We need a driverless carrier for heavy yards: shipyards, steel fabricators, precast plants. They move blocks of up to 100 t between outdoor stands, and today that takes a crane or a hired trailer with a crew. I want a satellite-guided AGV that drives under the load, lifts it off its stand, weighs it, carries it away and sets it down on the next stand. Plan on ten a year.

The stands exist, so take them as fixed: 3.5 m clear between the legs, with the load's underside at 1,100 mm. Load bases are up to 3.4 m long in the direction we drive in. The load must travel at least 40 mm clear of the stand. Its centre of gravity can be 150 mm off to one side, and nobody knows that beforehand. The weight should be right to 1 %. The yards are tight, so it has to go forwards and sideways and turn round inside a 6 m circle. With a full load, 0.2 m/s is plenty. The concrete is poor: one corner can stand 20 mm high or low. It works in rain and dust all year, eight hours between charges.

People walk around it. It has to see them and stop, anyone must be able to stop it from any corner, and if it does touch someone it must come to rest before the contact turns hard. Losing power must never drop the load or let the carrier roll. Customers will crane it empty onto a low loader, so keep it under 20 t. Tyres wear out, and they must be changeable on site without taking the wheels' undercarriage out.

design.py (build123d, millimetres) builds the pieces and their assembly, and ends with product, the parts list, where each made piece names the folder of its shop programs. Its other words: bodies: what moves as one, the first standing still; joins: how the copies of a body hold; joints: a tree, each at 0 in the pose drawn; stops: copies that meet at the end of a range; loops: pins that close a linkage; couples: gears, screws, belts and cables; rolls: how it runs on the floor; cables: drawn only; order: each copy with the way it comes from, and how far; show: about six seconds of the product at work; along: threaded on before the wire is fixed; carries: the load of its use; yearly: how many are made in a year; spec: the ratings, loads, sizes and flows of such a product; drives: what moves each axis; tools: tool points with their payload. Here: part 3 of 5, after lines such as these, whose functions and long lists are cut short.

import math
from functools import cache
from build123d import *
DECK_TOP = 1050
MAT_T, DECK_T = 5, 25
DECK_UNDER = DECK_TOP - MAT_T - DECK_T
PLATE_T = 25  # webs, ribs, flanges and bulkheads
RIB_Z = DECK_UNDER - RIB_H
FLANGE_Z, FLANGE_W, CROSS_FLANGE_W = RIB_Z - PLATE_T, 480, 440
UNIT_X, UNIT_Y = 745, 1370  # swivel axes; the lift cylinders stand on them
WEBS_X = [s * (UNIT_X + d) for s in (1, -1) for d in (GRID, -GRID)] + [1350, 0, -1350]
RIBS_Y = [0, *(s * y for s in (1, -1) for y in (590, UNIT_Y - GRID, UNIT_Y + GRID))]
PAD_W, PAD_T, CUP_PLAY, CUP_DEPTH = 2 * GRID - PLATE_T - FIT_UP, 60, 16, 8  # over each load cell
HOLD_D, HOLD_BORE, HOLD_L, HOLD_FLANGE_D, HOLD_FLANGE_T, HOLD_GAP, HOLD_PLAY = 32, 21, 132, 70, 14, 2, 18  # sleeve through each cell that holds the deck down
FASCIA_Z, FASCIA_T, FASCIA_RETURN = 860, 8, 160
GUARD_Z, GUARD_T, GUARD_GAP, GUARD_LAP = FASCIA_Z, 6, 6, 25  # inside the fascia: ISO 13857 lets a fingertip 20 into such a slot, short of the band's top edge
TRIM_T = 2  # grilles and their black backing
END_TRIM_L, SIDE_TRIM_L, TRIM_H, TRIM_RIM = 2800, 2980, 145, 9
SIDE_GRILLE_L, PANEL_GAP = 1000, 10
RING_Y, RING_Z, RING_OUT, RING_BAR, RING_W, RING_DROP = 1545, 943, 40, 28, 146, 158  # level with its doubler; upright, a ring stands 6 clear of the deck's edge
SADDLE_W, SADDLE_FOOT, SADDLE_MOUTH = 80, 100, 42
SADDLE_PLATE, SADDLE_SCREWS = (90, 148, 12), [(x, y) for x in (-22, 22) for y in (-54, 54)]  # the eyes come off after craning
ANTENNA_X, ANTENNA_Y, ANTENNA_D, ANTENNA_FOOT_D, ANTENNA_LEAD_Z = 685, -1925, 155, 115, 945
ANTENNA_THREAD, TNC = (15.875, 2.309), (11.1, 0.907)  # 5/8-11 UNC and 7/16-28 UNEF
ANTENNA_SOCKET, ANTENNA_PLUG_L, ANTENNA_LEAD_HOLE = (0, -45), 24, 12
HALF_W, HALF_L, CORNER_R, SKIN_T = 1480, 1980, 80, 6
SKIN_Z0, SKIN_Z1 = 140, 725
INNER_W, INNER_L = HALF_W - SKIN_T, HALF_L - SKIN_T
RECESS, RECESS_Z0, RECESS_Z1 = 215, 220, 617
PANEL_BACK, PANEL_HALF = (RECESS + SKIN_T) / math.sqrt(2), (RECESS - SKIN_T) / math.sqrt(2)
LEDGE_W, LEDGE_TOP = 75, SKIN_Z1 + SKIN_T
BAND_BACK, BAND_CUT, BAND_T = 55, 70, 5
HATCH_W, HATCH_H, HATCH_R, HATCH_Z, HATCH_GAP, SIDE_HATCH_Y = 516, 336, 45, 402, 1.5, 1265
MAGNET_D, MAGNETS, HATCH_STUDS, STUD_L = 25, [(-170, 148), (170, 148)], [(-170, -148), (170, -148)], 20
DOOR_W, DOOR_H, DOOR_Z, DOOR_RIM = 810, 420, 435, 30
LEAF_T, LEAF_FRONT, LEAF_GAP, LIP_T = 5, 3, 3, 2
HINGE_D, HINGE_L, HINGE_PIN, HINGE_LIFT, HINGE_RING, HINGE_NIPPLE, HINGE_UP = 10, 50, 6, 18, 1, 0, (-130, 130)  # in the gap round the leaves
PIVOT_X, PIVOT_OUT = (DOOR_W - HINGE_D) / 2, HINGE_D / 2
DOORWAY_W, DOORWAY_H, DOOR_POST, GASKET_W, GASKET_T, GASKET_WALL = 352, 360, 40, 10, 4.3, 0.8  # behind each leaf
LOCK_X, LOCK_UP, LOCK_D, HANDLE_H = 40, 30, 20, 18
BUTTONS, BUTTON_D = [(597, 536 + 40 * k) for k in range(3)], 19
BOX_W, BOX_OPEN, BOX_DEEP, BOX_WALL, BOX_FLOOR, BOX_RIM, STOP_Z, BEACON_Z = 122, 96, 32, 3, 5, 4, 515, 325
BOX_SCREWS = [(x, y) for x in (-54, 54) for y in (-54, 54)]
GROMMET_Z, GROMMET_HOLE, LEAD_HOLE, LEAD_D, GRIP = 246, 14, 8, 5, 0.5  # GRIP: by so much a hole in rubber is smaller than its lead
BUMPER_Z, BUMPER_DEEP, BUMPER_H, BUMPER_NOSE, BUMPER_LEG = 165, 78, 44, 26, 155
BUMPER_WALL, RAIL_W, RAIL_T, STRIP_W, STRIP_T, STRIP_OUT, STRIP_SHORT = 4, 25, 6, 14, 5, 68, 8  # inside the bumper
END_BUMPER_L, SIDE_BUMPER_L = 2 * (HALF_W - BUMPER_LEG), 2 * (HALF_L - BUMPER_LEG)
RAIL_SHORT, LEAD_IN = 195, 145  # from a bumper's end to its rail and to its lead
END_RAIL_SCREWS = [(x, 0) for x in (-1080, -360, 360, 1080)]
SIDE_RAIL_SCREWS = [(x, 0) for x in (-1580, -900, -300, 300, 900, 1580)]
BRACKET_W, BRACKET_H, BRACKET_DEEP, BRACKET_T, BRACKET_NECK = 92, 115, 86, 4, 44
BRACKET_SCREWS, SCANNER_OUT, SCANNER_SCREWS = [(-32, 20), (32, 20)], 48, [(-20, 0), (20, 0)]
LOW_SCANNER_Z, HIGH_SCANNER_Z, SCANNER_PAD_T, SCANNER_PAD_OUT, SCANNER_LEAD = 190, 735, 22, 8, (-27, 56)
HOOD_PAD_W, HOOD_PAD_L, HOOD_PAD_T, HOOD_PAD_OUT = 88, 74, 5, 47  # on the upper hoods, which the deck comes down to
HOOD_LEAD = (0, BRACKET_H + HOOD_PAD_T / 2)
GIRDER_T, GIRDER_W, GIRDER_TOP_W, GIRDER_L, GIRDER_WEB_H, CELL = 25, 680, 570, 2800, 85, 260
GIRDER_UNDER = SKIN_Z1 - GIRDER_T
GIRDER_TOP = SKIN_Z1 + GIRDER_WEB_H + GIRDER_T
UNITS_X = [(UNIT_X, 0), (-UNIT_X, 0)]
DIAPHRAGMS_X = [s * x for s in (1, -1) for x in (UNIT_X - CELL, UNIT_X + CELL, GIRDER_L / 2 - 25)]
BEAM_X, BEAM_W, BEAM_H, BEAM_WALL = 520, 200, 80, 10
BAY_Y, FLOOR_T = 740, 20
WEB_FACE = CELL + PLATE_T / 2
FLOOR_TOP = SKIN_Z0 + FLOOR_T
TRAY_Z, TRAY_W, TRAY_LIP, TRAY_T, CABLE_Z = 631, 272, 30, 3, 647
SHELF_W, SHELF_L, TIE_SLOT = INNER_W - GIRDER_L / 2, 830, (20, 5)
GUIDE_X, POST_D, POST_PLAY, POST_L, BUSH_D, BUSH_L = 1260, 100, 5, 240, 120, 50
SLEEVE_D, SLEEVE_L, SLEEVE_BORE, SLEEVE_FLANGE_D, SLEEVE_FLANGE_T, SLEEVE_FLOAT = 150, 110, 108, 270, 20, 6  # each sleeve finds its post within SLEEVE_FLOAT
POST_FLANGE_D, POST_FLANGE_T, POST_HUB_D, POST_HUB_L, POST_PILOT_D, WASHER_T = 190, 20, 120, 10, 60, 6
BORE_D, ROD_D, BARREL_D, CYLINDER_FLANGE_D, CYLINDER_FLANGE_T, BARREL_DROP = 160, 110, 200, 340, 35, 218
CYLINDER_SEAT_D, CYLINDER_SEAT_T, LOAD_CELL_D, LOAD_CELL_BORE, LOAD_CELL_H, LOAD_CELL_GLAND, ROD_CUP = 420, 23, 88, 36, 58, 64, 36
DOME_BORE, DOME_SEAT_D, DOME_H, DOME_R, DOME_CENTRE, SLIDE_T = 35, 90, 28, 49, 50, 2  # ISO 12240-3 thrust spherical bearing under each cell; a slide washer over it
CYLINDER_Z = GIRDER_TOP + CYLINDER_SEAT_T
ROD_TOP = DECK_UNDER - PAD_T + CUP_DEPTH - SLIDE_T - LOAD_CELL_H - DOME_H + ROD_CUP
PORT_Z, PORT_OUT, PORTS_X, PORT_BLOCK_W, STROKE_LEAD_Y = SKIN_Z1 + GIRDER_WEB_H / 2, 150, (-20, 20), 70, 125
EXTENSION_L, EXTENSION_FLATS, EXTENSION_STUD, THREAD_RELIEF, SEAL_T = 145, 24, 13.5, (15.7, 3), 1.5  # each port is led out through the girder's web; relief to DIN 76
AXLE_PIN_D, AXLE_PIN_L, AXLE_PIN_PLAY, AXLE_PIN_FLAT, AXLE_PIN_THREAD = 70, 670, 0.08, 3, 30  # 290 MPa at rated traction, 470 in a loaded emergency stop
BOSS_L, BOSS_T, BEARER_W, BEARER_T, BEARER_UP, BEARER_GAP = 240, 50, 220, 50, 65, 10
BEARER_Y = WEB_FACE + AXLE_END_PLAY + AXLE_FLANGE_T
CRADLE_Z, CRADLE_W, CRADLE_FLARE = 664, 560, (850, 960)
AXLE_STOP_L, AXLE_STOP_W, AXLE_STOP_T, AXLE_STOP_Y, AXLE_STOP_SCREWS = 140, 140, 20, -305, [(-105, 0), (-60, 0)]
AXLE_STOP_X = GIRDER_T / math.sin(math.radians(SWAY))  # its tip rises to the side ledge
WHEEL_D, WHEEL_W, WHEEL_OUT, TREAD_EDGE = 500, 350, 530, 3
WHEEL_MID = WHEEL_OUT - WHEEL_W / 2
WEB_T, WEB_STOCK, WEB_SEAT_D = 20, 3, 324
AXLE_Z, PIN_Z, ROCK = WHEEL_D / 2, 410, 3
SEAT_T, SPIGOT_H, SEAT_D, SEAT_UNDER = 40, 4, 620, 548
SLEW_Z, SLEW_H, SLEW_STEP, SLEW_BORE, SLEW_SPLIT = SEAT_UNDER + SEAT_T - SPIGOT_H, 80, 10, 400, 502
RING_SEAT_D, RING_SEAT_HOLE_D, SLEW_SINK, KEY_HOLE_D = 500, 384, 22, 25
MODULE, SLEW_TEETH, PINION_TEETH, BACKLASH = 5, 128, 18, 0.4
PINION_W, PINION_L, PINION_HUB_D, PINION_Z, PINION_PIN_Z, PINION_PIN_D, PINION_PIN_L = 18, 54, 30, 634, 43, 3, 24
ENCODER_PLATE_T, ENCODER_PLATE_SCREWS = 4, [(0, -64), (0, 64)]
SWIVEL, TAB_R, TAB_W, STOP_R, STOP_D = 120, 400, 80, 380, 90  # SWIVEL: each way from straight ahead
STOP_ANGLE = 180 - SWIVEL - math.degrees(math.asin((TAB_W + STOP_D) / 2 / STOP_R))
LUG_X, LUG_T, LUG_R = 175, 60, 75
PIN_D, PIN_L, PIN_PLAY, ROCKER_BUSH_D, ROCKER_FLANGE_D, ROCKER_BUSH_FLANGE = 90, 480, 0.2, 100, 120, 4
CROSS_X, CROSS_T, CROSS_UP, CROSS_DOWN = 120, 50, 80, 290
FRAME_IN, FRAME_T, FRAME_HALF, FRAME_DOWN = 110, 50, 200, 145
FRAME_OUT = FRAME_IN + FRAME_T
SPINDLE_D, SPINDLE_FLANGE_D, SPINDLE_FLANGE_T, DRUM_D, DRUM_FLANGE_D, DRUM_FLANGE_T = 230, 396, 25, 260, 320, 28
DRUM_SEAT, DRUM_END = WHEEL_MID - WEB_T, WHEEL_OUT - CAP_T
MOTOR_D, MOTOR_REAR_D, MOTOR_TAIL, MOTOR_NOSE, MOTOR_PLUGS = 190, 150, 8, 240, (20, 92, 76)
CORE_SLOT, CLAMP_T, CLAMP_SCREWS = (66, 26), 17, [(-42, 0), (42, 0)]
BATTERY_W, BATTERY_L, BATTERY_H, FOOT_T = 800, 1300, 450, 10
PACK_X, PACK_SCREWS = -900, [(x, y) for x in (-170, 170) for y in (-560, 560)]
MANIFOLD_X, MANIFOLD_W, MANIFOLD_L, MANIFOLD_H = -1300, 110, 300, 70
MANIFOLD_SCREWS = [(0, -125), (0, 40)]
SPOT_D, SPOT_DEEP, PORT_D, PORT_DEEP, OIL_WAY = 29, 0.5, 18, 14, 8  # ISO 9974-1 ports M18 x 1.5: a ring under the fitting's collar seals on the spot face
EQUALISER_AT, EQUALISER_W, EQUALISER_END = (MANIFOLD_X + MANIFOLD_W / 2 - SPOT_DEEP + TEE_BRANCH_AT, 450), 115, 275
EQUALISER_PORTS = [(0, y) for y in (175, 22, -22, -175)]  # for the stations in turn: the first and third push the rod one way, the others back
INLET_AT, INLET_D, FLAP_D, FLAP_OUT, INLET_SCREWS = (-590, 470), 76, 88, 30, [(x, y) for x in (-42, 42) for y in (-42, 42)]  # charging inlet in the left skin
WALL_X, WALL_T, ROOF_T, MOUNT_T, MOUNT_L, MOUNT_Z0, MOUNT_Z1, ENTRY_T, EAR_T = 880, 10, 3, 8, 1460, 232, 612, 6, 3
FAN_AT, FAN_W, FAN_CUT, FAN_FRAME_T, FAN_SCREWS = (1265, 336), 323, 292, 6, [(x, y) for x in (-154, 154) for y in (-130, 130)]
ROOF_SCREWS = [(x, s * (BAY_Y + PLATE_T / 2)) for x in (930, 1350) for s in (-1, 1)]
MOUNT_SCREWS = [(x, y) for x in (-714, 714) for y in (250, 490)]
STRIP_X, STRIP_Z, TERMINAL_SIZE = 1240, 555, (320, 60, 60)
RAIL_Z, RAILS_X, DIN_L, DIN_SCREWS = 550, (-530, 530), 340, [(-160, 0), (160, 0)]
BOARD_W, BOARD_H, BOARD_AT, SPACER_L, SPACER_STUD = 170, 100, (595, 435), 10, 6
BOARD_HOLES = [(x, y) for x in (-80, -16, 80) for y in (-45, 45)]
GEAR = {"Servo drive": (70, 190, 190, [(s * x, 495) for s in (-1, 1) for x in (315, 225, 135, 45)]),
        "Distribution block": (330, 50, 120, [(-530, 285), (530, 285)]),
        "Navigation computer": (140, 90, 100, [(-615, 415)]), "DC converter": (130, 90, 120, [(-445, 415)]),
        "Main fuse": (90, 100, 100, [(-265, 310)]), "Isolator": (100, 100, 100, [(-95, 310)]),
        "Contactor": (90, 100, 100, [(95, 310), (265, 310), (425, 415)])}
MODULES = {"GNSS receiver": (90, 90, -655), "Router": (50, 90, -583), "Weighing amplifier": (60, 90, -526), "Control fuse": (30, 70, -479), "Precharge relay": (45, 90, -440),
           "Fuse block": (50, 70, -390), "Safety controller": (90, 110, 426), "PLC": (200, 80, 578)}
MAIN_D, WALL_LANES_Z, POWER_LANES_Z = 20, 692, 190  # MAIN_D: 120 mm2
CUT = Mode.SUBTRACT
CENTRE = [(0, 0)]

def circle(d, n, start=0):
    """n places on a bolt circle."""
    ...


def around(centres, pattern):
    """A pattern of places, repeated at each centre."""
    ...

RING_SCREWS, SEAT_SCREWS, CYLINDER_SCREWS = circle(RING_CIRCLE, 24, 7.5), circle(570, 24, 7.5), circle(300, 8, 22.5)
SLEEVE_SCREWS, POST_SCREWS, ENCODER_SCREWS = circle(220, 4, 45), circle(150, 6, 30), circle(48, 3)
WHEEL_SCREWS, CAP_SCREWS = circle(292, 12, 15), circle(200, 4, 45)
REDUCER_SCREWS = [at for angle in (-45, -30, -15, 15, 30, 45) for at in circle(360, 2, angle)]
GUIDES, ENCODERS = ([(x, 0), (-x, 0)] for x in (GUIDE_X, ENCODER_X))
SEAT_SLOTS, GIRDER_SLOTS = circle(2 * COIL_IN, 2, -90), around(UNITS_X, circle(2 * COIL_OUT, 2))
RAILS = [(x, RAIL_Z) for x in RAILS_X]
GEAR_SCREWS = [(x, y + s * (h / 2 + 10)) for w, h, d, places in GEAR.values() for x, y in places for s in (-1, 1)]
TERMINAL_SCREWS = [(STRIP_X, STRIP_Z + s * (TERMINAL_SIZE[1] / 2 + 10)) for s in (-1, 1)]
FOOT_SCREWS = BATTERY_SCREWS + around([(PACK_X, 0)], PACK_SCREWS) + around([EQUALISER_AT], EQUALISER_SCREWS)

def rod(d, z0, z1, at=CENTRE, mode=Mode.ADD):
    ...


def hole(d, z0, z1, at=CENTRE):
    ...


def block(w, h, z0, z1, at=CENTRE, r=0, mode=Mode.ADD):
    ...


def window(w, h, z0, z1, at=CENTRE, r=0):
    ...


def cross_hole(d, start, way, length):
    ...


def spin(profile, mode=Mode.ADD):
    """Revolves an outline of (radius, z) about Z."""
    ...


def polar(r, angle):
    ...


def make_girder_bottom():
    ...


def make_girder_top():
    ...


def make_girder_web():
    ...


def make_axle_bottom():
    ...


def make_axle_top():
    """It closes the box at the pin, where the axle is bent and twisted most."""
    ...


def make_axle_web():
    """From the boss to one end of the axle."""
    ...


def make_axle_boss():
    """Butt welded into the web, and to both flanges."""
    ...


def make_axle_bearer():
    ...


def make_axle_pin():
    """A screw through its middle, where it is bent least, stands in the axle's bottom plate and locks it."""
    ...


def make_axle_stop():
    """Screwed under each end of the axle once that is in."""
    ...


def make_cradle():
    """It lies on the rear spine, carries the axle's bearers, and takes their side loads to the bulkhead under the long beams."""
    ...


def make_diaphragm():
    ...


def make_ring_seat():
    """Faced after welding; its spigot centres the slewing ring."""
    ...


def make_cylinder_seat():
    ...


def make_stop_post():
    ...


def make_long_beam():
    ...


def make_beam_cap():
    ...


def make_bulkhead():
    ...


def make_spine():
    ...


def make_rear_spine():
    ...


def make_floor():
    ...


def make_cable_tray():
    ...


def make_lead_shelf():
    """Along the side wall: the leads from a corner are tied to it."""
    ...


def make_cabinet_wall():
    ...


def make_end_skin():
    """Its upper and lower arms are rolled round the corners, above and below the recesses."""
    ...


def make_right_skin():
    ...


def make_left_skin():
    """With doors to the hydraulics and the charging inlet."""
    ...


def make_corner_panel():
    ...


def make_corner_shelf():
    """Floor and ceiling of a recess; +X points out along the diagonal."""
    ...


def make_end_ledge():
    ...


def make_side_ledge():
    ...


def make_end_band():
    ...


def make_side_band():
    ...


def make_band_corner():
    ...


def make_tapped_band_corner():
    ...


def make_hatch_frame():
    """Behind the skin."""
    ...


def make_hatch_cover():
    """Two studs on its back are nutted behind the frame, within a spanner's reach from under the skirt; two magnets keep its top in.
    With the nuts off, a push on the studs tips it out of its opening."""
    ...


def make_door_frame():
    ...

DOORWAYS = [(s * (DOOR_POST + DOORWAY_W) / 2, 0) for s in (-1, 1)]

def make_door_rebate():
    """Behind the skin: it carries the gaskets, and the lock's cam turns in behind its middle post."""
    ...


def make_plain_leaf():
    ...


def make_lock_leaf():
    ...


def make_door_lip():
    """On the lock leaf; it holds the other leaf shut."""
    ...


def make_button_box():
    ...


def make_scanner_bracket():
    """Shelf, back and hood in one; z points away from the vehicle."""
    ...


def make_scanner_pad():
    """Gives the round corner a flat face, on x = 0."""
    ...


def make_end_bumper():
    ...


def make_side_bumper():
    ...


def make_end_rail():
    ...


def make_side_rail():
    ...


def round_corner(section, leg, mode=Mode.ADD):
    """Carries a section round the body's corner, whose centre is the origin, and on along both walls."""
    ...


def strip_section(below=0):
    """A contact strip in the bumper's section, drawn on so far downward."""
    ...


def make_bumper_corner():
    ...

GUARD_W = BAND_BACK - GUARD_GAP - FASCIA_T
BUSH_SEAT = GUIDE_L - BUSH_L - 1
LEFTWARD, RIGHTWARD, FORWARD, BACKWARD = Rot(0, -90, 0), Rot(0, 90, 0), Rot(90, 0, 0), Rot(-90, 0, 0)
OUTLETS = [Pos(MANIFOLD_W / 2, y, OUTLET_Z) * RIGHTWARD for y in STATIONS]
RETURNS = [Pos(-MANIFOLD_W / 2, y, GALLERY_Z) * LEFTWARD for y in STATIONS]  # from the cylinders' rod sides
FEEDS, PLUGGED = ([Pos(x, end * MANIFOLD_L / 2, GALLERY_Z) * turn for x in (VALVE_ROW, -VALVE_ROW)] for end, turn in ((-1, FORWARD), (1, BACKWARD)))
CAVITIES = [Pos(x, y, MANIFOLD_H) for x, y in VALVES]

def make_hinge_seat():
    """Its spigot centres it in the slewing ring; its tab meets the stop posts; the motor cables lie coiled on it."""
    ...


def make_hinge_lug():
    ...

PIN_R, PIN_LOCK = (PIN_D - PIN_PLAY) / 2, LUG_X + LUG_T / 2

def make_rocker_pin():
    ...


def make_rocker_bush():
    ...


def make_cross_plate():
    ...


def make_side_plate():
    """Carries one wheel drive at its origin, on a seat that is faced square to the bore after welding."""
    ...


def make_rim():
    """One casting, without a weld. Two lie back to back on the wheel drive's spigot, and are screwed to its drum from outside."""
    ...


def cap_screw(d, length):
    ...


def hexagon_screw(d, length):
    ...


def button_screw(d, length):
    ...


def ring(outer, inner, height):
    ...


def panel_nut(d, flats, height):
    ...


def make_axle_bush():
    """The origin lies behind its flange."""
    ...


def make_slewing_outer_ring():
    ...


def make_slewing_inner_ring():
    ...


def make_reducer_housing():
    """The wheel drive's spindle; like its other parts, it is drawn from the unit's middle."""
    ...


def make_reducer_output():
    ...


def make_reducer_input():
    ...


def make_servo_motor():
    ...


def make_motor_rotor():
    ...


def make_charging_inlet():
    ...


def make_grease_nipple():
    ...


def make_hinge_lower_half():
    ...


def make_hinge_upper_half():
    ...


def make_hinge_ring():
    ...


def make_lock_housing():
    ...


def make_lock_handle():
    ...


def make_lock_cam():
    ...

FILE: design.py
@cache
def make_door_gasket():
    """A hollow D section, 5 high when free. The shut leaf squeezes it to 4, with 45 N in all; it is drawn a little into the leaf."""
    with BuildPart() as gasket:
        for wall, mode in ((0, Mode.ADD), (GASKET_WALL, CUT)):
            with BuildSketch(Plane.XY.offset(wall)):
                RectangleRounded(DOORWAY_W + 4 + 2 * (GASKET_W - wall), DOORWAY_H + 4 + 2 * (GASKET_W - wall), 17 + GASKET_W - wall)
                RectangleRounded(DOORWAY_W + 4 + 2 * wall, DOORWAY_H + 4 + 2 * wall, 17 + wall, mode=CUT)
            strip = extrude(amount=GASKET_T - 2 * wall, mode=Mode.PRIVATE)
            add(strip.fillet(3 - wall, strip.edges().group_by(Axis.Z)[-1]), mode=mode)
        cross_hole(1.2, (0, -DOORWAY_H / 2, 1.5), (0, -1, 0), 5)  # vent
    return gasket.part


@cache
def make_hatch_stud():
    with BuildPart() as stud:
        spin([(0, 0), (4.5, 0), (4.5, 1), (3.6, 1), (3.6, 2), (4, 2), (4, STUD_L - 0.75), (3.25, STUD_L), (0, STUD_L)])
    return stud.part


@cache
def make_hatch_nut():
    with BuildPart() as nut:
        add(panel_nut(8, 13, 8))
        spin([(4, 0), (8.95, 0), (8.95, 1.2), (4, 3)])
    return nut.part


@cache
def make_radio_antenna():
    """In the far corner's recess."""
    with BuildPart() as puck:
        spin([(0, -16), (GROMMET_HOLE / 2, -16), (GROMMET_HOLE / 2, 0), (17, 0), (17, 10), (13, 16), (0, 16)])
    return puck.part


@cache
def make_push_button():
    with BuildPart() as button:
        spin([(0, -35), (8, -35), (8, -18), (BUTTON_D / 2, -18), (BUTTON_D / 2, 0), (11.5, 0), (11.5, 2), (8, 3), (7.5, 3), (7.5, 7), (0, 7)])
    return button.part


@cache
def make_stop_button():
    with BuildPart() as button:
        spin([(0, -20), (11, -20), (11, 0), (14.75, 0), (14.75, 11), (9, 11), (9, 20), (20, 20), (20, 39), (0, 39)])
        fillet(button.edges().group_by(Axis.Z)[-1], 5)
    return button.part


@cache
def make_stop_contacts():
    """Shut in a can with a gland; it screws onto the button's stem until it seals on the back of the box."""
    with BuildPart() as contacts:
        spin([(0, -21), (11, -21), (11, -12), (16, -12), (16, -BOX_FLOOR), (26, -BOX_FLOOR), (26, -52), (22, -56), (8, -56), (8, -70), (0, -70)])
    return contacts.part


@cache
def make_beacon():
    with BuildPart() as beacon:
        spin([(0, -30), (11, -30), (11, 0), (39, 0), (39, 18), (35, 20), (33, 42), (0, 44)])
        fillet(beacon.edges().filter_by(GeomType.CIRCLE).sort_by(Axis.Z)[-1], 8)
        hole(3, 40, 44, circle(22, 6))  # sounder
    return beacon.part


@cache
def grommet(bore):
    with BuildPart() as part:
        rod(GROMMET_HOLE, -SKIN_T, 0)
        rod(20, 0, 3)
        rod(GROMMET_HOLE + 1.5, -SKIN_T - 2, -SKIN_T)
        if bore:
            hole(bore, -SKIN_T - 2, 3)
    return part.part


@cache
def make_lead_bush():
    with BuildPart() as bush:
        rod(LEAD_HOLE + GRIP, 0, SKIN_T)
        rod(LEAD_HOLE + 4, -2, 0)
        hole(LEAD_D - GRIP, -2, SKIN_T)
    return bush.part


@cache
def make_antenna_grommet():
    with BuildPart() as part:
        spin([(0, -FASCIA_T - 2), (7, -FASCIA_T - 2), (7, -FASCIA_T), (ANTENNA_LEAD_HOLE / 2, -FASCIA_T), (ANTENNA_LEAD_HOLE / 2, 2 * TRIM_T), (14, 2 * TRIM_T), (12, 8), (6, 12), (0, 12)])
        hole(LEAD_D - GRIP, -FASCIA_T - 2, 12)
    return part.part


@cache
def make_scanner_base():
    with BuildPart() as base:
        block(52, 52, 0, 35, r=4)
        hole(3, 0, 8, SCANNER_SCREWS)
        window(38, 2, 21, 31, [(0, -26)])  # status window
        window(12, 2, 6, 16, [(0, -26)])  # service port
        window(1, 40, 4, 31, [(-26, 0), (26, 0)])  # side covers
    return base.part


@cache
def make_scanner_window():
    with BuildPart() as head:
        spin([(0, 35), (25, 35), (25, 40), (23, 42), (22, 74), (0, 74)])
        fillet(head.edges().group_by(Axis.Z)[-1], 5)
    return head.part


@cache
def make_hood_pad():
    """A finger between it and the deck's edge stops the deck, which sinks at 4 mm/s."""
    with BuildPart() as pad:
        block(HOOD_PAD_W, HOOD_PAD_L, 0, HOOD_PAD_T, r=4)
    return pad.part


def contact_strip(length):
    with BuildPart() as strip:
        block(length - 2 * STRIP_SHORT, STRIP_W, 0, STRIP_T)
    return strip.part


@cache
def make_end_strip():
    return contact_strip(END_BUMPER_L)


@cache
def make_side_strip():
    return contact_strip(SIDE_BUMPER_L)


@cache
def make_corner_strip():
    """It is bent into the bumper's corner."""
    with BuildPart() as strip:
        round_corner(strip_section(), BUMPER_LEG - CORNER_R - STRIP_SHORT)
    return strip.part


@cache
def make_ring_saddle():
    """A round eye on a foot; its bore is opened out at both mouths."""
    with BuildPart() as saddle:
        with BuildSketch(Plane.YZ) as section:
            with Locations((0, RING_OUT)):
                Circle(RING_OUT - 2)
            Trapezoid(SADDLE_FOOT, 20, 45, align=(Align.CENTER, Align.MIN))
            fillet(section.vertices().filter_by_position(Axis.Y, 1, RING_OUT - 1), 10)
        extrude(amount=SADDLE_W / 2, both=True)
        fillet(saddle.edges().filter_by(Plane.YZ).filter_by(lambda e: e.center().Z > 1), 5)
        cross_hole(RING_BAR + 1, (-SADDLE_W / 2, 0, RING_OUT), (1, 0, 0), SADDLE_W)
        for end in (-1, 1):
            cross_hole(SADDLE_MOUTH, (end * SADDLE_W / 2, 0, RING_OUT), (-end, 0, 0), 8)
        block(*SADDLE_PLATE[:2], 0, SADDLE_PLATE[2])
        hole(22, 0, SADDLE_PLATE[2], SADDLE_SCREWS)
    return saddle.part


@cache
def make_lifting_ring():
    half, knee = RING_W / 2, RING_W / 2 - RING_DROP
    with BuildPart() as link:
        with BuildLine() as path:
            FilletPolyline((-half, knee), (-half, 0), (half, 0), (half, knee), radius=30)
            ThreePointArc((half, knee), (0, -RING_DROP), (-half, knee))
        with BuildSketch(Plane.XZ.offset(-knee)):
            with Locations((half, 0)):
                Circle(RING_BAR / 2)
        sweep(path=path.wire())
    return link.part


POST_FOOT, POST_HEAD = 46, 124  # of the antenna's post, above the deck plate


@cache
def make_antenna_foot():
    with BuildPart() as foot:
        spin([(0, 0), (ANTENNA_FOOT_D / 2, 0), (ANTENNA_FOOT_D / 2, 26), (54, 29), (34, 30), (16, POST_FOOT), (0, POST_FOOT)])
        with BuildSketch(*[Plane.XZ.rotated((0, 0, 60 * k + 30)).offset(-2) for k in range(3)]):
            Polygon((-48, 29), (48, 29), (16, POST_FOOT), (-16, POST_FOOT), align=None)
        extrude(amount=4)  # six ribs
        hole(ANTENNA_THREAD[0], POST_FOOT - 22, POST_FOOT)
    return foot.part


@cache
def make_antenna_post():
    with BuildPart() as post:
        rod(19, POST_FOOT, POST_HEAD)
        rod(ANTENNA_THREAD[0], POST_FOOT - 18, POST_HEAD + 18)
    return post.part


@cache
def make_antenna():
    with BuildPart() as dome:
        with BuildSketch(Plane.XZ):
            with BuildLine():
                Polyline((0, 66), (0, 0), (19, 0), (22, 16), (62, 22), (ANTENNA_D / 2, 28), (ANTENNA_D / 2, 42))
                Spline((ANTENNA_D / 2, 42), (52, 58), (0, 66), tangents=[(-0.4, 1), (-1, 0)])
            make_face()
        revolve(axis=Axis.Z)
        rod(TNC[0], 6, 25, [ANTENNA_SOCKET])
        hole(ANTENNA_THREAD[0], 0, 22)
    return dome.part


@cache
def make_antenna_plug():
    with BuildPart() as plug:
        spin([(0, 16 - ANTENNA_PLUG_L), (3.5, 16 - ANTENNA_PLUG_L), (3.5, 0), (7.5, 3), (7.5, 16), (0, 16)])
        hole(TNC[0], 6, 16)
    return plug.part


# ================================================================ places
HERE, FLIP = Location(), Rot(180, 0, 0)


def twice(*places):
    """The front and right half, and the same turned about the vehicle's middle."""
    return [turn * place for turn in (HERE, Rot(0, 0, 180)) for place in places]


def on(frames, z=0, at=CENTRE, turn=HERE):
    return [frame * Pos(x, y, z) * turn for frame in frames for x, y in at]


def each(frames, *places):
    return [frame * place for frame in frames for place in places]


FACING_FRONT = Plane((0, 0, 0), x_dir=(1, 0, 0), z_dir=(0, -1, 0)).location  # y up, z toward -y
FACING_RIGHT = Plane((0, 0, 0), x_dir=(0, 1, 0), z_dir=(1, 0, 0)).location  # y up, z toward +x
ENDS, SIDES = twice(Pos(0, -HALF_L) * FACING_FRONT), twice(Pos(HALF_W, 0) * FACING_RIGHT)
CORNERS = twice(Pos(HALF_W, -HALF_L) * Rot(0, 0, -45), Pos(-HALF_W, -HALF_L) * Rot(0, 0, -135))
PANELS = each(CORNERS, Pos(-PANEL_BACK, 0) * FACING_RIGHT)
BAND_CORNERS = each(CORNERS, Pos(-(2 * BAND_BACK + BAND_CUT + BAND_T) / math.sqrt(2), 0) * FACING_RIGHT)
PAD_OUT = SCANNER_PAD_OUT - CORNER_R * (math.sqrt(2) - 1)
BRACKETS = each(CORNERS[::2], Pos(PAD_OUT, 0, LOW_SCANNER_Z) * FACING_RIGHT) + on(BAND_CORNERS[1::2], 0, [(0, HIGH_SCANNER_Z)])
SCANNERS = each(BRACKETS, Pos(0, BRACKET_T, SCANNER_OUT) * Rot(-90, 0, 0))
BOXES = on(PANELS, 0, [(0, STOP_Z), (0, BEACON_Z)])
HATCHES = on(ENDS, 0, [(-UNIT_X, HATCH_Z), (UNIT_X, HATCH_Z)]) + on(SIDES, 0, [(-SIDE_HATCH_Y, HATCH_Z), (SIDE_HATCH_Y, HATCH_Z)])
DOORS = on(SIDES, 0, [(0, DOOR_Z)])
LOCKS = on(DOORS, LEAF_FRONT, [(LOCK_X, LOCK_UP)])
PIVOTS = on(DOORS, 0, [(x, y) for x in (-PIVOT_X, PIVOT_X) for y in HINGE_UP])
END_BUMPERS, SIDE_BUMPERS = on(ENDS, 0, [(0, BUMPER_Z)]), on(SIDES, 0, [(0, BUMPER_Z)])
GIRDERS = twice(Pos(0, -UNIT_Y))  # their +y points to the vehicle's middle
UNITS, GUIDE_AXES = on(GIRDERS, 0, UNITS_X), on(GIRDERS, 0, GUIDES)
FRONT, AXLE = GIRDERS[:1], GIRDERS[1:]
AXLE_ENDS = each(AXLE, *twice(Pos(0, 0, PORT_Z) * FACING_FRONT))  # z out along its pin, rearward and forward
AXLE_STOPS = [AXLE[0] * Pos(s * AXLE_STOP_X, AXLE_STOP_Y, GIRDER_UNDER - AXLE_STOP_T) * Rot(0, 0, 90 - 90 * s) for s in (1, -1)]
DRIVES = each(UNITS, *twice(Pos(0, 0, AXLE_Z) * FACING_FRONT))  # one for each wheel: z out along the axle, y up
HINGES = each(UNITS, *twice(Pos(0, 0, PIN_Z) * FACING_RIGHT))  # z out along the rocker pin
ENCODER_AXES = on(GIRDERS, GIRDER_UNDER, ENCODERS)
PINIONS = on(GIRDERS, PINION_Z, ENCODERS, Rot(0, 0, 180 / PINION_TEETH))
SEAT_CLAMPS, GIRDER_CLAMPS = on(UNITS, SEAT_UNDER - CLAMP_T, SEAT_SLOTS), on(GIRDERS, GIRDER_UNDER - CLAMP_T, GIRDER_SLOTS, Rot(0, 0, 90))
SLEEVES, CELL_SEATS = on(GUIDE_AXES, GIRDER_UNDER - SLEEVE_FLANGE_T), on(UNITS, ROD_TOP - ROD_CUP)
PORTS = on(UNITS, PORT_Z, [(x, PORT_OUT) for x in PORTS_X], BACKWARD)  # to the bore, from the rod side
TYRES = each(on(DRIVES, WHEEL_MID), FLIP, HERE)  # inner, outer
BUMPER_CORNERS = each(CORNERS, Pos(-CORNER_R * math.sqrt(2), 0, BUMPER_Z) * Rot(0, 0, -45))
RINGS = on(SIDES, 0, [(-RING_Y, RING_Z), (RING_Y, RING_Z)])

ANTENNAS = on([HERE], DECK_TOP - MAT_T, [(ANTENNA_X, ANTENNA_Y), (-ANTENNA_X, ANTENNA_Y)])
WALL = Pos(WALL_X, 0) * FACING_RIGHT
MOUNT = WALL * Pos(0, 0, MOUNT_T)
TERMINALS = [Pos(STRIP_X, -BAY_Y, STRIP_Z) * Rot(0, 0, 180) * FACING_FRONT, Pos(STRIP_X, BAY_Y, STRIP_Z) * FACING_FRONT]
FILTERS = [Pos(FAN_AT[0], end * (BAY_Y + PLATE_T), FAN_AT[1]) * Rot(0, 0, 90 + 90 * end) * FACING_FRONT for end in (-1, 1)]
MANIFOLD, EQUALISER, INLET = Pos(MANIFOLD_X, 0, FLOOR_TOP), Pos(*EQUALISER_AT, FLOOR_TOP), SIDES[1] * Pos(*INLET_AT)
GRILLES = each(on(SIDES, TRIM_T, [(0, FASCIA_Z + TRIM_H / 2)]), *twice(Pos((SIDE_TRIM_L - SIDE_GRILLE_L) / 2 - TRIM_RIM, 0)))
UPWARD = Rot(90, 0, 0)  # a screw that goes in along +y

PLACES = {
    "Floor": [Pos(0, 0, SKIN_Z0)],
    "Bulkhead": [Pos(0, y) * FACING_FRONT for y in (-BAY_Y, BAY_Y + PLATE_T)],
    "Spine": [Rot(0, 0, 180) * Pos(-PLATE_T / 2, 0) * FACING_RIGHT], "Rear spine": [Pos(-PLATE_T / 2, 0) * FACING_RIGHT], "Cradle": [Pos(0, 0, CRADLE_Z)],
    "Cable tray": twice(Pos(0, -BAY_Y - PLATE_T, TRAY_Z)),
    "Lead shelf": on(twice(Pos(0, -BAY_Y - PLATE_T - SHELF_L / 2)), TRAY_Z, [(s * (INNER_W - SHELF_W / 2), 0) for s in (1, -1)]),
    "Girder bottom": on(FRONT, GIRDER_UNDER), "Axle bottom": on(AXLE, GIRDER_UNDER),
    "Girder web": on(FRONT, PORT_Z, [(0, y + PLATE_T / 2) for y in (-CELL, CELL)], FACING_FRONT),
    "Axle web": each(on(AXLE_ENDS, WEB_FACE - PLATE_T), *twice(HERE)), "Axle boss": on(AXLE_ENDS, WEB_FACE - BOSS_T),
    "Axle bearer": on(AXLE_ENDS, BEARER_Y), "Axle bush": on(AXLE_ENDS, BEARER_Y),
    "Axle pin": AXLE_ENDS[:1], "Axle lock screw": on(AXLE, PORT_Z + AXLE_PIN_D / 2 - AXLE_PIN_FLAT),
    "Axle stop": AXLE_STOPS, "Axle stop screw": on(AXLE_STOPS, AXLE_STOP_T + GIRDER_T, AXLE_STOP_SCREWS),
    "Diaphragm": on(GIRDERS, PORT_Z, [(x - PLATE_T / 2, 0) for x in DIAPHRAGMS_X], FACING_RIGHT),
    "Girder top": on(FRONT, GIRDER_TOP - GIRDER_T), "Axle top": on(AXLE, GIRDER_TOP - GIRDER_T),
    "Ring seat": on(UNITS, GIRDER_UNDER, turn=FLIP),
    "Cylinder seat": on(UNITS, GIRDER_TOP),
    "Stop post": on(UNITS, SEAT_UNDER, [tuple(polar(STOP_R, math.radians(s * STOP_ANGLE)))[:2] for s in (-1, 1)]),
    "Long beam": on([HERE], SKIN_Z1 + BEAM_H / 2, [(x, BAY_Y + PLATE_T) for x in (BEAM_X, -BEAM_X)], FACING_FRONT),
    "Beam cap": on([HERE], SKIN_Z1 + BEAM_H / 2, [(x, BAY_Y + PLATE_T + BEAM_WALL) for x in (BEAM_X, -BEAM_X)], FACING_FRONT),
    "Cabinet wall": [WALL],
    "End skin": ENDS, "Right skin": SIDES[:1], "Left skin": SIDES[1:],
    "Corner panel": PANELS,
    "Corner shelf": each(CORNERS, Pos(-PANEL_BACK, 0, RECESS_Z0 - SKIN_T), Pos(-PANEL_BACK, 0, RECESS_Z1)),
    "End ledge": twice(Pos(0, -HALF_L, SKIN_Z1)), "Side ledge": twice(Pos(HALF_W - LEDGE_W / 2, 0, SKIN_Z1)),
    "End band": on(ENDS, -BAND_BACK), "Side band": on(SIDES, -BAND_BACK),
    "Band corner": BAND_CORNERS[::2], "Tapped band corner": BAND_CORNERS[1::2],
    "Hatch frame": on(HATCHES, -2 * SKIN_T), "Hatch magnet": on(HATCHES, -2 * SKIN_T, MAGNETS), "Hatch cover": on(HATCHES, -SKIN_T),
    "Hatch stud": on(HATCHES, -SKIN_T, HATCH_STUDS, FLIP), "Hatch nut": on(HATCHES, -2 * SKIN_T, HATCH_STUDS, FLIP),
    "Door frame": DOORS,
    "Door rebate": on(DOORS, -2 * SKIN_T), "Door gasket": on(DOORS, -SKIN_T, DOORWAYS),
    "Plain leaf": on(DOORS, PIVOT_OUT, [(-PIVOT_X, 0)]), "Lock leaf": on(DOORS, PIVOT_OUT, [(PIVOT_X, 0)], Rot(0, 0, 180)),
    "Door lip": on(DOORS, LEAF_FRONT, [(5, 0)]),
    "Hinge pin": PIVOTS, "Hinge ring": PIVOTS, "Hinge socket": PIVOTS,
    "Lock housing": LOCKS, "Lock handle": LOCKS, "Lock cam": LOCKS, "Lock nut": on(LOCKS, -LEAF_T - 5),
    "Push button": on(SIDES[:1], 0, BUTTONS), "Push button nut": on(SIDES[:1], -SKIN_T - 4, BUTTONS),
    "Button box": BOXES, "Box screw": on(BOXES, BOX_RIM, BOX_SCREWS),
    "Stop button": on(BOXES[::2], -BOX_DEEP), "Stop contacts": on(BOXES[::2], -BOX_DEEP), "Beacon": on(BOXES[1::2], -BOX_DEEP),
    "Device nut": on(BOXES, -BOX_DEEP - BOX_FLOOR - 6),
    "Grommet": on(PANELS[::2], 0, [(0, GROMMET_Z)]), "Blind grommet": on(PANELS[1:2], 0, [(0, GROMMET_Z)]),
    "Radio antenna": on(PANELS[3:], 0, [(0, GROMMET_Z)]), "Antenna nut": on(PANELS[3:], -SKIN_T - 5, [(0, GROMMET_Z)]),
    "Lead bush": on(END_BUMPERS, -SKIN_T, [(END_BUMPER_L / 2 - LEAD_IN, 0)]) + on(SIDE_BUMPERS, -SKIN_T, [(SIDE_BUMPER_L / 2 - LEAD_IN, 0)]) + on(BRACKETS[2:], -BAND_T, [SCANNER_LEAD, HOOD_LEAD]),
    "Scanner pad": each(CORNERS[::2], Pos(PAD_OUT, 0, LOW_SCANNER_Z + BRACKET_SCREWS[0][1] - SCANNER_PAD_T / 2)),
    "Scanner bracket": BRACKETS[:2], "Upper scanner bracket": BRACKETS[2:], "Bracket screw": on(BRACKETS, BRACKET_T, BRACKET_SCREWS),
    "Scanner": SCANNERS, "Scanner window": SCANNERS, "Scanner screw": on(SCANNERS, -BRACKET_T, SCANNER_SCREWS, FLIP),
    "Hood pad": on(BRACKETS[2:], HOOD_PAD_OUT, [(0, BRACKET_H)], BACKWARD),
    "End bumper": each(END_BUMPERS, Rot(0, -90, 0)), "Side bumper": each(SIDE_BUMPERS, Rot(0, -90, 0)),
    "End rail": on(END_BUMPERS, BUMPER_WALL), "Side rail": on(SIDE_BUMPERS, BUMPER_WALL),
    "End contact strip": on(END_BUMPERS, STRIP_OUT), "Side contact strip": on(SIDE_BUMPERS, STRIP_OUT),
    "Bumper screw": on(END_BUMPERS, -SKIN_T, END_RAIL_SCREWS, FLIP) + on(SIDE_BUMPERS, -SKIN_T, SIDE_RAIL_SCREWS, FLIP),
    "Bumper corner": BUMPER_CORNERS, "Corner contact strip": BUMPER_CORNERS,
    "Charging inlet": [INLET], "Inlet screw": on([INLET], 4, INLET_SCREWS),
    # wheel units
    "Slewing inner ring": on(UNITS, SLEW_Z), "Slewing outer ring": on(UNITS, SLEW_Z),
    "Ring screw": on(UNITS, SLEW_Z + SLEW_STEP + SLEW_SINK, RING_SCREWS, FLIP), "Seat screw": on(UNITS, SEAT_UNDER, SEAT_SCREWS, FLIP),
    "Hinge seat": on(UNITS, SEAT_UNDER), "Hinge lug": on(HINGES, LUG_X),
    "Rocker pin": HINGES[::2], "Pin lock screw": on(HINGES, PIN_LOCK, [(0, 3 - LUG_R)], UPWARD), "Grease nipple": on(HINGES, PIN_L / 2),
    "Cross plate": on(HINGES, CROSS_X), "Rocker bush": on(HINGES, CROSS_X),
    "Side plate": on(DRIVES, FRAME_IN),
    "Reducer housing": DRIVES, "Reducer output": DRIVES, "Reducer input": on(DRIVES, MOTOR_NOSE), "Servo motor": DRIVES, "Motor rotor": DRIVES,
    "Reducer screw": on(DRIVES, FRAME_OUT + SPINDLE_FLANGE_T, REDUCER_SCREWS),
    "Rim": TYRES, "Tread": TYRES, "Wheel screw": on(DRIVES, WHEEL_MID + WEB_T, WHEEL_SCREWS),
    "Hub cap": on(DRIVES, DRUM_END), "Cap screw": on(DRIVES, WHEEL_OUT, CAP_SCREWS),
    "Seat clamp": SEAT_CLAMPS, "Seat clamp screw": on(SEAT_CLAMPS, 0, CLAMP_SCREWS, FLIP),
    "Girder clamp": GIRDER_CLAMPS, "Girder clamp screw": on(GIRDER_CLAMPS, 0, CLAMP_SCREWS, FLIP),
    "Swivel encoder": ENCODER_AXES, "Encoder shaft": each(ENCODER_AXES, Rot(0, 0, 180 / PINION_TEETH)),
    "Encoder plate": on(ENCODER_AXES, -ENCODER_PLATE_T), "Encoder screw": on(ENCODER_AXES, -ENCODER_PLATE_T, ENCODER_SCREWS, FLIP),
    "Encoder plate screw": on(ENCODER_AXES, -ENCODER_PLATE_T, ENCODER_PLATE_SCREWS, FLIP),
    "Encoder pinion": PINIONS, "Pinion pin": on(PINIONS, PINION_PIN_Z, [(PINION_PIN_L / 2, 0)], RIGHTWARD),
    # lift
    "Cylinder barrel": on(UNITS, CYLINDER_Z), "Cylinder rod": on(UNITS, CYLINDER_Z), "Cylinder screw": on(UNITS, CYLINDER_Z + CYLINDER_FLANGE_T, CYLINDER_SCREWS),
    "Port seal": PORTS, "Port extension": on(PORTS, SEAL_T), "Cylinder fitting": on(PORTS, SEAL_T + EXTENSION_L),
    "Cell cup": CELL_SEATS, "Cell dome": CELL_SEATS, "Load cell": on(CELL_SEATS, DOME_H), "Slide washer": on(CELL_SEATS, DOME_H + LOAD_CELL_H),
    "Hold-down sleeve": CELL_SEATS, "Hold-down screw": on(CELL_SEATS, HOLD_L),
    "Guide sleeve": SLEEVES, "Guide bush": on(SLEEVES, BUSH_SEAT),
    "Sleeve washer": on(SLEEVES, -WASHER_T, SLEEVE_SCREWS), "Sleeve screw": on(SLEEVES, -WASHER_T, SLEEVE_SCREWS, FLIP),
    "Guide post": on(GUIDE_AXES, FLANGE_Z - POST_L), "Post screw": on(GUIDE_AXES, FLANGE_Z - POST_FLANGE_T, POST_SCREWS, FLIP),
    # middle bay
    "Battery": [Pos(0, 0, FLOOR_TOP)], "Power pack": [Pos(PACK_X, 0, FLOOR_TOP)],
    "Equaliser": [EQUALISER], "Equaliser fitting": on([EQUALISER], EQUALISER_W, EQUALISER_PORTS), "Foot screw": on([HERE], FLOOR_TOP + FOOT_T, FOOT_SCREWS),
    "Manifold": [MANIFOLD], "Manifold screw": on([MANIFOLD], MANIFOLD_H, MANIFOLD_SCREWS), "Lift valve": on(each([MANIFOLD], *CAVITIES), -SPOT_DEEP),
    "Tee fitting": on(each([MANIFOLD], *OUTLETS), -SPOT_DEEP), "Hose fitting": on(each([MANIFOLD], *RETURNS, *FEEDS), -SPOT_DEEP), "Port plug": on(each([MANIFOLD], *PLUGGED), -SPOT_DEEP),
    "Mounting plate": [WALL], "Mounting screw": on([MOUNT], 0, MOUNT_SCREWS),
    **{name: on([MOUNT], 0, places) for name, (w, h, depth, places) in GEAR.items()},
    "Gear screw": on([MOUNT], EAR_T, GEAR_SCREWS),
    "DIN rail": on([MOUNT], 0, RAILS), "Rail screw": on([MOUNT], 1, around(RAILS, DIN_SCREWS)),
    **{name: on([MOUNT], 0, [(x, RAIL_Z)]) for name, (w, depth, x) in MODULES.items()},
    "Board spacer": on([MOUNT], 0, around([BOARD_AT], BOARD_HOLES)), "Relay board": on([MOUNT], SPACER_L, [BOARD_AT]),
    "Board screw": on([MOUNT], SPACER_L + 1.6, around([BOARD_AT], BOARD_HOLES)),
    "Terminal strip": TERMINALS, "Terminal screw": on(TERMINALS, EAR_T, around([(-STRIP_X, -STRIP_Z)], TERMINAL_SCREWS)),
    "Bulkhead entry": [Pos(0, y, CABLE_Z) * FACING_FRONT for y in (ENTRY_T - BAY_Y, BAY_Y)],
    "Wall entry": on([WALL], -WALL_T - ENTRY_T, [(0, WALL_LANES_Z)]), "Power entry": on([WALL], -WALL_T - ENTRY_T, [(0, POWER_LANES_Z)]),
    "Filter fan": FILTERS[:1], "Outlet filter": FILTERS[1:], "Filter screw": on(FILTERS, FAN_FRAME_T, FAN_SCREWS),
    "Cabinet roof": [Pos(0, 0, SKIN_Z1)], "Roof screw": on([HERE], SKIN_Z1 + ROOF_T, ROOF_SCREWS),
    # deck
    "Deck plate": [Pos(0, 0, DECK_UNDER)], "Deck mat": [Pos(0, 0, DECK_TOP - MAT_T)],
    "Deck rib": [Pos(0, y + PLATE_T / 2, RIB_Z) * FACING_FRONT for y in RIBS_Y],
    "Deck web": [Pos(x - PLATE_T / 2, 0, RIB_Z) * FACING_RIGHT for x in WEBS_X],
    "Load pad": on(UNITS, DECK_UNDER - PAD_T),
    "Long flange": twice(Pos(UNIT_X, 0, FLANGE_Z)), "Cross flange": on(GIRDERS, FLANGE_Z),
    "Post plate": each(GIRDERS, *twice(Pos(GUIDE_X, 0, FLANGE_Z))),
    "End fascia": ENDS, "Side fascia": SIDES,
    "Ring doubler": on(SIDES, -FASCIA_T - PLATE_T, [(y, (DECK_UNDER + GUARD_Z + GUARD_T) / 2) for y in (-RING_Y, RING_Y)]),
    "End guard": twice(Pos(0, FASCIA_T - HALF_L, GUARD_Z)), "Side guard": twice(Pos(HALF_W - FASCIA_T - GUARD_W / 2, 0, GUARD_Z)),
    "Ring saddle": RINGS, "Lifting ring": on(RINGS, RING_OUT), "Saddle screw": on(RINGS, SADDLE_PLATE[2], SADDLE_SCREWS),
    "End backing": ENDS, "Side backing": SIDES, "End grille": on(ENDS, TRIM_T),
    "Side grille": GRILLES[:1] + GRILLES[2:], "Pierced grille": GRILLES[1:2],
    "Side panel": on(SIDES, TRIM_T, [(0, FASCIA_Z + TRIM_H / 2)]),
    "Antenna foot": ANTENNAS, "Antenna post": ANTENNAS, "GNSS antenna": on(ANTENNAS, POST_HEAD),
    "Antenna plug": on(ANTENNAS, POST_HEAD, [ANTENNA_SOCKET]), "Antenna grommet": on(ENDS[:1], 0, [(ANTENNA_X, ANTENNA_LEAD_Z), (-ANTENNA_X, ANTENNA_LEAD_Z)]),
}
# Screws by their use: standard, diameter, length. All are set with thread lock, but for those of the button boxes, the board and the lifting eyes.
SCREWS = {"Ring screw": ("ISO4762", 20, 80), "Seat screw": ("ISO4762", 20, 70), "Cylinder screw": ("ISO4762", 20, 55), "Hold-down screw": ("ISO4762", 20, 160),
          "Sleeve screw": ("ISO4762", 20, 50), "Wheel screw": ("ISO4762", 16, 65), "Reducer screw": ("ISO4762", 16, 65), "Post screw": ("ISO4762", 16, 45),
          "Pin lock screw": ("ISO4762", 12, 40), "Foot screw": ("ISO4762", 12, 30), "Manifold screw": ("ISO4762", 10, 90), "Cap screw": ("ISO7380", 8, 20),
          "Encoder plate screw": ("ISO4762", 8, 20), "Mounting screw": ("ISO4762", 8, 16), "Bumper screw": ("ISO4762", 6, 16),
          "Roof screw": ("ISO4762", 6, 16), "Seat clamp screw": ("ISO4762", 5, 25), "Girder clamp screw": ("ISO4762", 5, 25), "Filter screw": ("ISO7380", 5, 16),
          "Inlet screw": ("ISO7380", 5, 10), "Bracket screw": ("ISO7380", 5, 10), "Terminal screw": ("ISO7380", 5, 12), "Gear screw": ("ISO7380", 5, 10),
          "Rail screw": ("ISO7380", 5, 8), "Box screw": ("ISO7380", 4, 10), "Encoder screw": ("ISO7380", 4, 10), "Scanner screw": ("ISO7380", 3, 8),
          "Board screw": ("ISO7380", 3, 6), "Axle stop screw": ("ISO4762", 16, 45), "Axle lock screw": ("ISO4017", 12, 90),
          "Saddle screw": ("ISO4762", 20, 45)}


def screw(name):
    standard, d, length = SCREWS[name]
    return {"ISO4762": cap_screw, "ISO4017": hexagon_screw, "ISO7380": button_screw}[standard](d, length)


if __name__ == "__main__":
    assembly = Compound(children=[
        *[at * make_floor() for at in PLACES["Floor"]],  # Floor
        *[at * make_bulkhead() for at in PLACES["Bulkhead"]],  # Bulkhead
        *[at * make_spine() for at in PLACES["Spine"]],  # Spine
        *[at * make_rear_spine() for at in PLACES["Rear spine"]],  # Rear spine
        *[at * make_cradle() for at in PLACES["Cradle"]],  # Cradle
        *[at * make_axle_bearer() for at in PLACES["Axle bearer"]],  # Axle bearer
        *[at * make_axle_bush() for at in PLACES["Axle bush"]],  # Axle bush
        *[at * make_cable_tray() for at in PLACES["Cable tray"]],  # Cable tray
        *[at * make_lead_shelf() for at in PLACES["Lead shelf"]],  # Lead shelf
        *[at * make_girder_bottom() for at in PLACES["Girder bottom"]],  # Girder bottom
        *[at * make_girder_web() for at in PLACES["Girder web"]],  # Girder web
        *[at * make_diaphragm() for at in PLACES["Diaphragm"]],  # Diaphragm
        *[at * make_girder_top() for at in PLACES["Girder top"]],  # Girder top
        *[at * make_axle_bottom() for at in PLACES["Axle bottom"]],  # Axle bottom
        *[at * make_axle_web() for at in PLACES["Axle web"]],  # Axle web
        *[at * make_axle_boss() for at in PLACES["Axle boss"]],  # Axle boss
        *[at * make_axle_top() for at in PLACES["Axle top"]],  # Axle top
        *[at * make_axle_pin() for at in PLACES["Axle pin"]],  # Axle pin
        *[at * screw("Axle lock screw") for at in PLACES["Axle lock screw"]],  # Axle lock screw
        *[at * make_axle_stop() for at in PLACES["Axle stop"]],  # Axle stop
        *[at * screw("Axle stop screw") for at in PLACES["Axle stop screw"]],  # Axle stop screw
        *[at * make_ring_seat() for at in PLACES["Ring seat"]],  # Ring seat
        *[at * make_cylinder_seat() for at in PLACES["Cylinder seat"]],  # Cylinder seat
        *[at * make_stop_post() for at in PLACES["Stop post"]],  # Stop post
        *[at * make_long_beam() for at in PLACES["Long beam"]],  # Long beam
        *[at * make_beam_cap() for at in PLACES["Beam cap"]],  # Beam cap
        *[at * make_cabinet_wall() for at in PLACES["Cabinet wall"]],  # Cabinet wall
        *[at * make_end_skin() for at in PLACES["End skin"]],  # End skin
        *[at * make_right_skin() for at in PLACES["Right skin"]],  # Right skin
        *[at * make_left_skin() for at in PLACES["Left skin"]],  # Left skin
        *[at * make_corner_panel() for at in PLACES["Corner panel"]],  # Corner panel
        *[at * make_corner_shelf() for at in PLACES["Corner shelf"]],  # Corner shelf
        *[at * make_end_ledge() for at in PLACES["End ledge"]],  # End ledge
        *[at * make_side_ledge() for at in PLACES["Side ledge"]],  # Side ledge
        *[at * make_end_band() for at in PLACES["End band"]],  # End band
        *[at * make_side_band() for at in PLACES["Side band"]],  # Side band
        *[at * make_band_corner() for at in PLACES["Band corner"]],  # Band corner
        *[at * make_tapped_band_corner() for at in PLACES["Tapped band corner"]],  # Tapped band corner
        *[at * make_hatch_frame() for at in PLACES["Hatch frame"]],  # Hatch frame
        *[at * ring(MAGNET_D, 0, SKIN_T) for at in PLACES["Hatch magnet"]],  # Hatch magnet
        *[at * make_hatch_cover() for at in PLACES["Hatch cover"]],  # Hatch cover
        *[at * make_hatch_stud() for at in PLACES["Hatch stud"]],  # Hatch stud
        *[at * make_hatch_nut() for at in PLACES["Hatch nut"]],  # Hatch nut
        *[at * make_door_frame() for at in PLACES["Door frame"]],  # Door frame
        *[at * make_door_rebate() for at in PLACES["Door rebate"]],  # Door rebate
        *[at * make_door_gasket() for at in PLACES["Door gasket"]],  # Door gasket
        *[at * make_plain_leaf() for at in PLACES["Plain leaf"]],  # Plain leaf
        *[at * make_lock_leaf() for at in PLACES["Lock leaf"]],  # Lock leaf
        *[at * make_door_lip() for at in PLACES["Door lip"]],  # Door lip
        *[at * make_hinge_lower_half() for at in PLACES["Hinge pin"]],  # Hinge pin
        *[at * make_hinge_ring() for at in PLACES["Hinge ring"]],  # Hinge ring
        *[at * make_hinge_upper_half() for at in PLACES["Hinge socket"]],  # Hinge socket
        *[at * make_lock_housing() for at in PLACES["Lock housing"]],  # Lock housing
        *[at * make_lock_handle() for at in PLACES["Lock handle"]],  # Lock handle
        *[at * make_lock_cam() for at in PLACES["Lock cam"]],  # Lock cam
        *[at * panel_nut(LOCK_D, 25, 5) for at in PLACES["Lock nut"]],  # Lock nut
        *[at * make_push_button() for at in PLACES["Push button"]],  # Push button
        *[at * panel_nut(BUTTON_D, 23, 4) for at in PLACES["Push button nut"]],  # Push button nut
        *[at * make_button_box() for at in PLACES["Button box"]],  # Button box
        *[at * screw("Box screw") for at in PLACES["Box screw"]],  # Box screw
        *[at * make_stop_button() for at in PLACES["Stop button"]],  # Stop button
        *[at * make_stop_contacts() for at in PLACES["Stop contacts"]],  # Stop contacts
        *[at * make_beacon() for at in PLACES["Beacon"]],  # Beacon
        *[at * ring(29, 22, 6) for at in PLACES["Device nut"]],  # Device nut
        *[at * grommet(LEAD_D - GRIP) for at in PLACES["Grommet"]],  # Grommet
        *[at * grommet(0) for at in PLACES["Blind grommet"]],  # Blind grommet
        *[at * make_radio_antenna() for at in PLACES["Radio antenna"]],  # Radio antenna
        *[at * panel_nut(GROMMET_HOLE, 19, 5) for at in PLACES["Antenna nut"]],  # Antenna nut
        *[at * make_lead_bush() for at in PLACES["Lead bush"]],  # Lead bush
        *[at * make_scanner_pad() for at in PLACES["Scanner pad"]],  # Scanner pad
        *[at * make_scanner_bracket() for at in PLACES["Scanner bracket"]],  # Scanner bracket

        *[at * make_scanner_bracket() for at in PLACES["Upper scanner bracket"]],  # Upper scanner bracket
        *[at * screw("Bracket screw") for at in PLACES["Bracket screw"]],  # Bracket screw
        *[at * make_scanner_base() for at in PLACES["Scanner"]],  # Scanner
        *[at * make_scanner_window() for at in PLACES["Scanner window"]],  # Scanner window
        *[at * screw("Scanner screw") for at in PLACES["Scanner screw"]],  # Scanner screw
        *[at * make_hood_pad() for at in PLACES["Hood pad"]],  # Hood pad
        *[at * make_end_bumper() for at in PLACES["End bumper"]],  # End bumper
        *[at * make_side_bumper() for at in PLACES["Side bumper"]],  # Side bumper
        *[at * make_end_rail() for at in PLACES["End rail"]],  # End rail
        *[at * make_side_rail() for at in PLACES["Side rail"]],  # Side rail
        *[at * make_end_strip() for at in PLACES["End contact strip"]],  # End contact strip
        *[at * make_side_strip() for at in PLACES["Side contact strip"]],  # Side contact strip
        *[at * screw("Bumper screw") for at in PLACES["Bumper screw"]],  # Bumper screw
        *[at * make_bumper_corner() for at in PLACES["Bumper corner"]],  # Bumper corner
        *[at * make_corner_strip() for at in PLACES["Corner contact strip"]],  # Corner contact strip
        *[at * make_charging_inlet() for at in PLACES["Charging inlet"]],  # Charging inlet
        *[at * screw("Inlet screw") for at in PLACES["Inlet screw"]],  # Inlet screw
        *[at * make_slewing_inner_ring() for at in PLACES["Slewing inner ring"]],  # Slewing inner ring
        *[at * make_slewing_outer_ring() for at in PLACES["Slewing outer ring"]],  # Slewing outer ring
        *[at * screw("Ring screw") for at in PLACES["Ring screw"]],  # Ring screw
        *[at * screw("Seat screw") for at in PLACES["Seat screw"]],  # Seat screw
        *[at * make_hinge_seat() for at in PLACES["Hinge seat"]],  # Hinge seat
        *[at * make_hinge_lug() for at in PLACES["Hinge lug"]],  # Hinge lug
        *[at * make_rocker_pin() for at in PLACES["Rocker pin"]],  # Rocker pin
        *[at * screw("Pin lock screw") for at in PLACES["Pin lock screw"]],  # Pin lock screw
        *[at * make_grease_nipple() for at in PLACES["Grease nipple"]],  # Grease nipple
        *[at * make_cross_plate() for at in PLACES["Cross plate"]],  # Cross plate
        *[at * make_rocker_bush() for at in PLACES["Rocker bush"]],  # Rocker bush
        *[at * make_side_plate() for at in PLACES["Side plate"]],  # Side plate
        *[at * make_reducer_housing() for at in PLACES["Reducer housing"]],  # Reducer housing
        *[at * make_reducer_output() for at in PLACES["Reducer output"]],  # Reducer output
        *[at * make_reducer_input() for at in PLACES["Reducer input"]],  # Reducer input
        *[at * screw("Reducer screw") for at in PLACES["Reducer screw"]],  # Reducer screw
        *[at * make_servo_motor() for at in PLACES["Servo motor"]],  # Servo motor
        *[at * make_motor_rotor() for at in PLACES["Motor rotor"]],  # Motor rotor
        *[at * make_rim() for at in PLACES["Rim"]],  # Rim
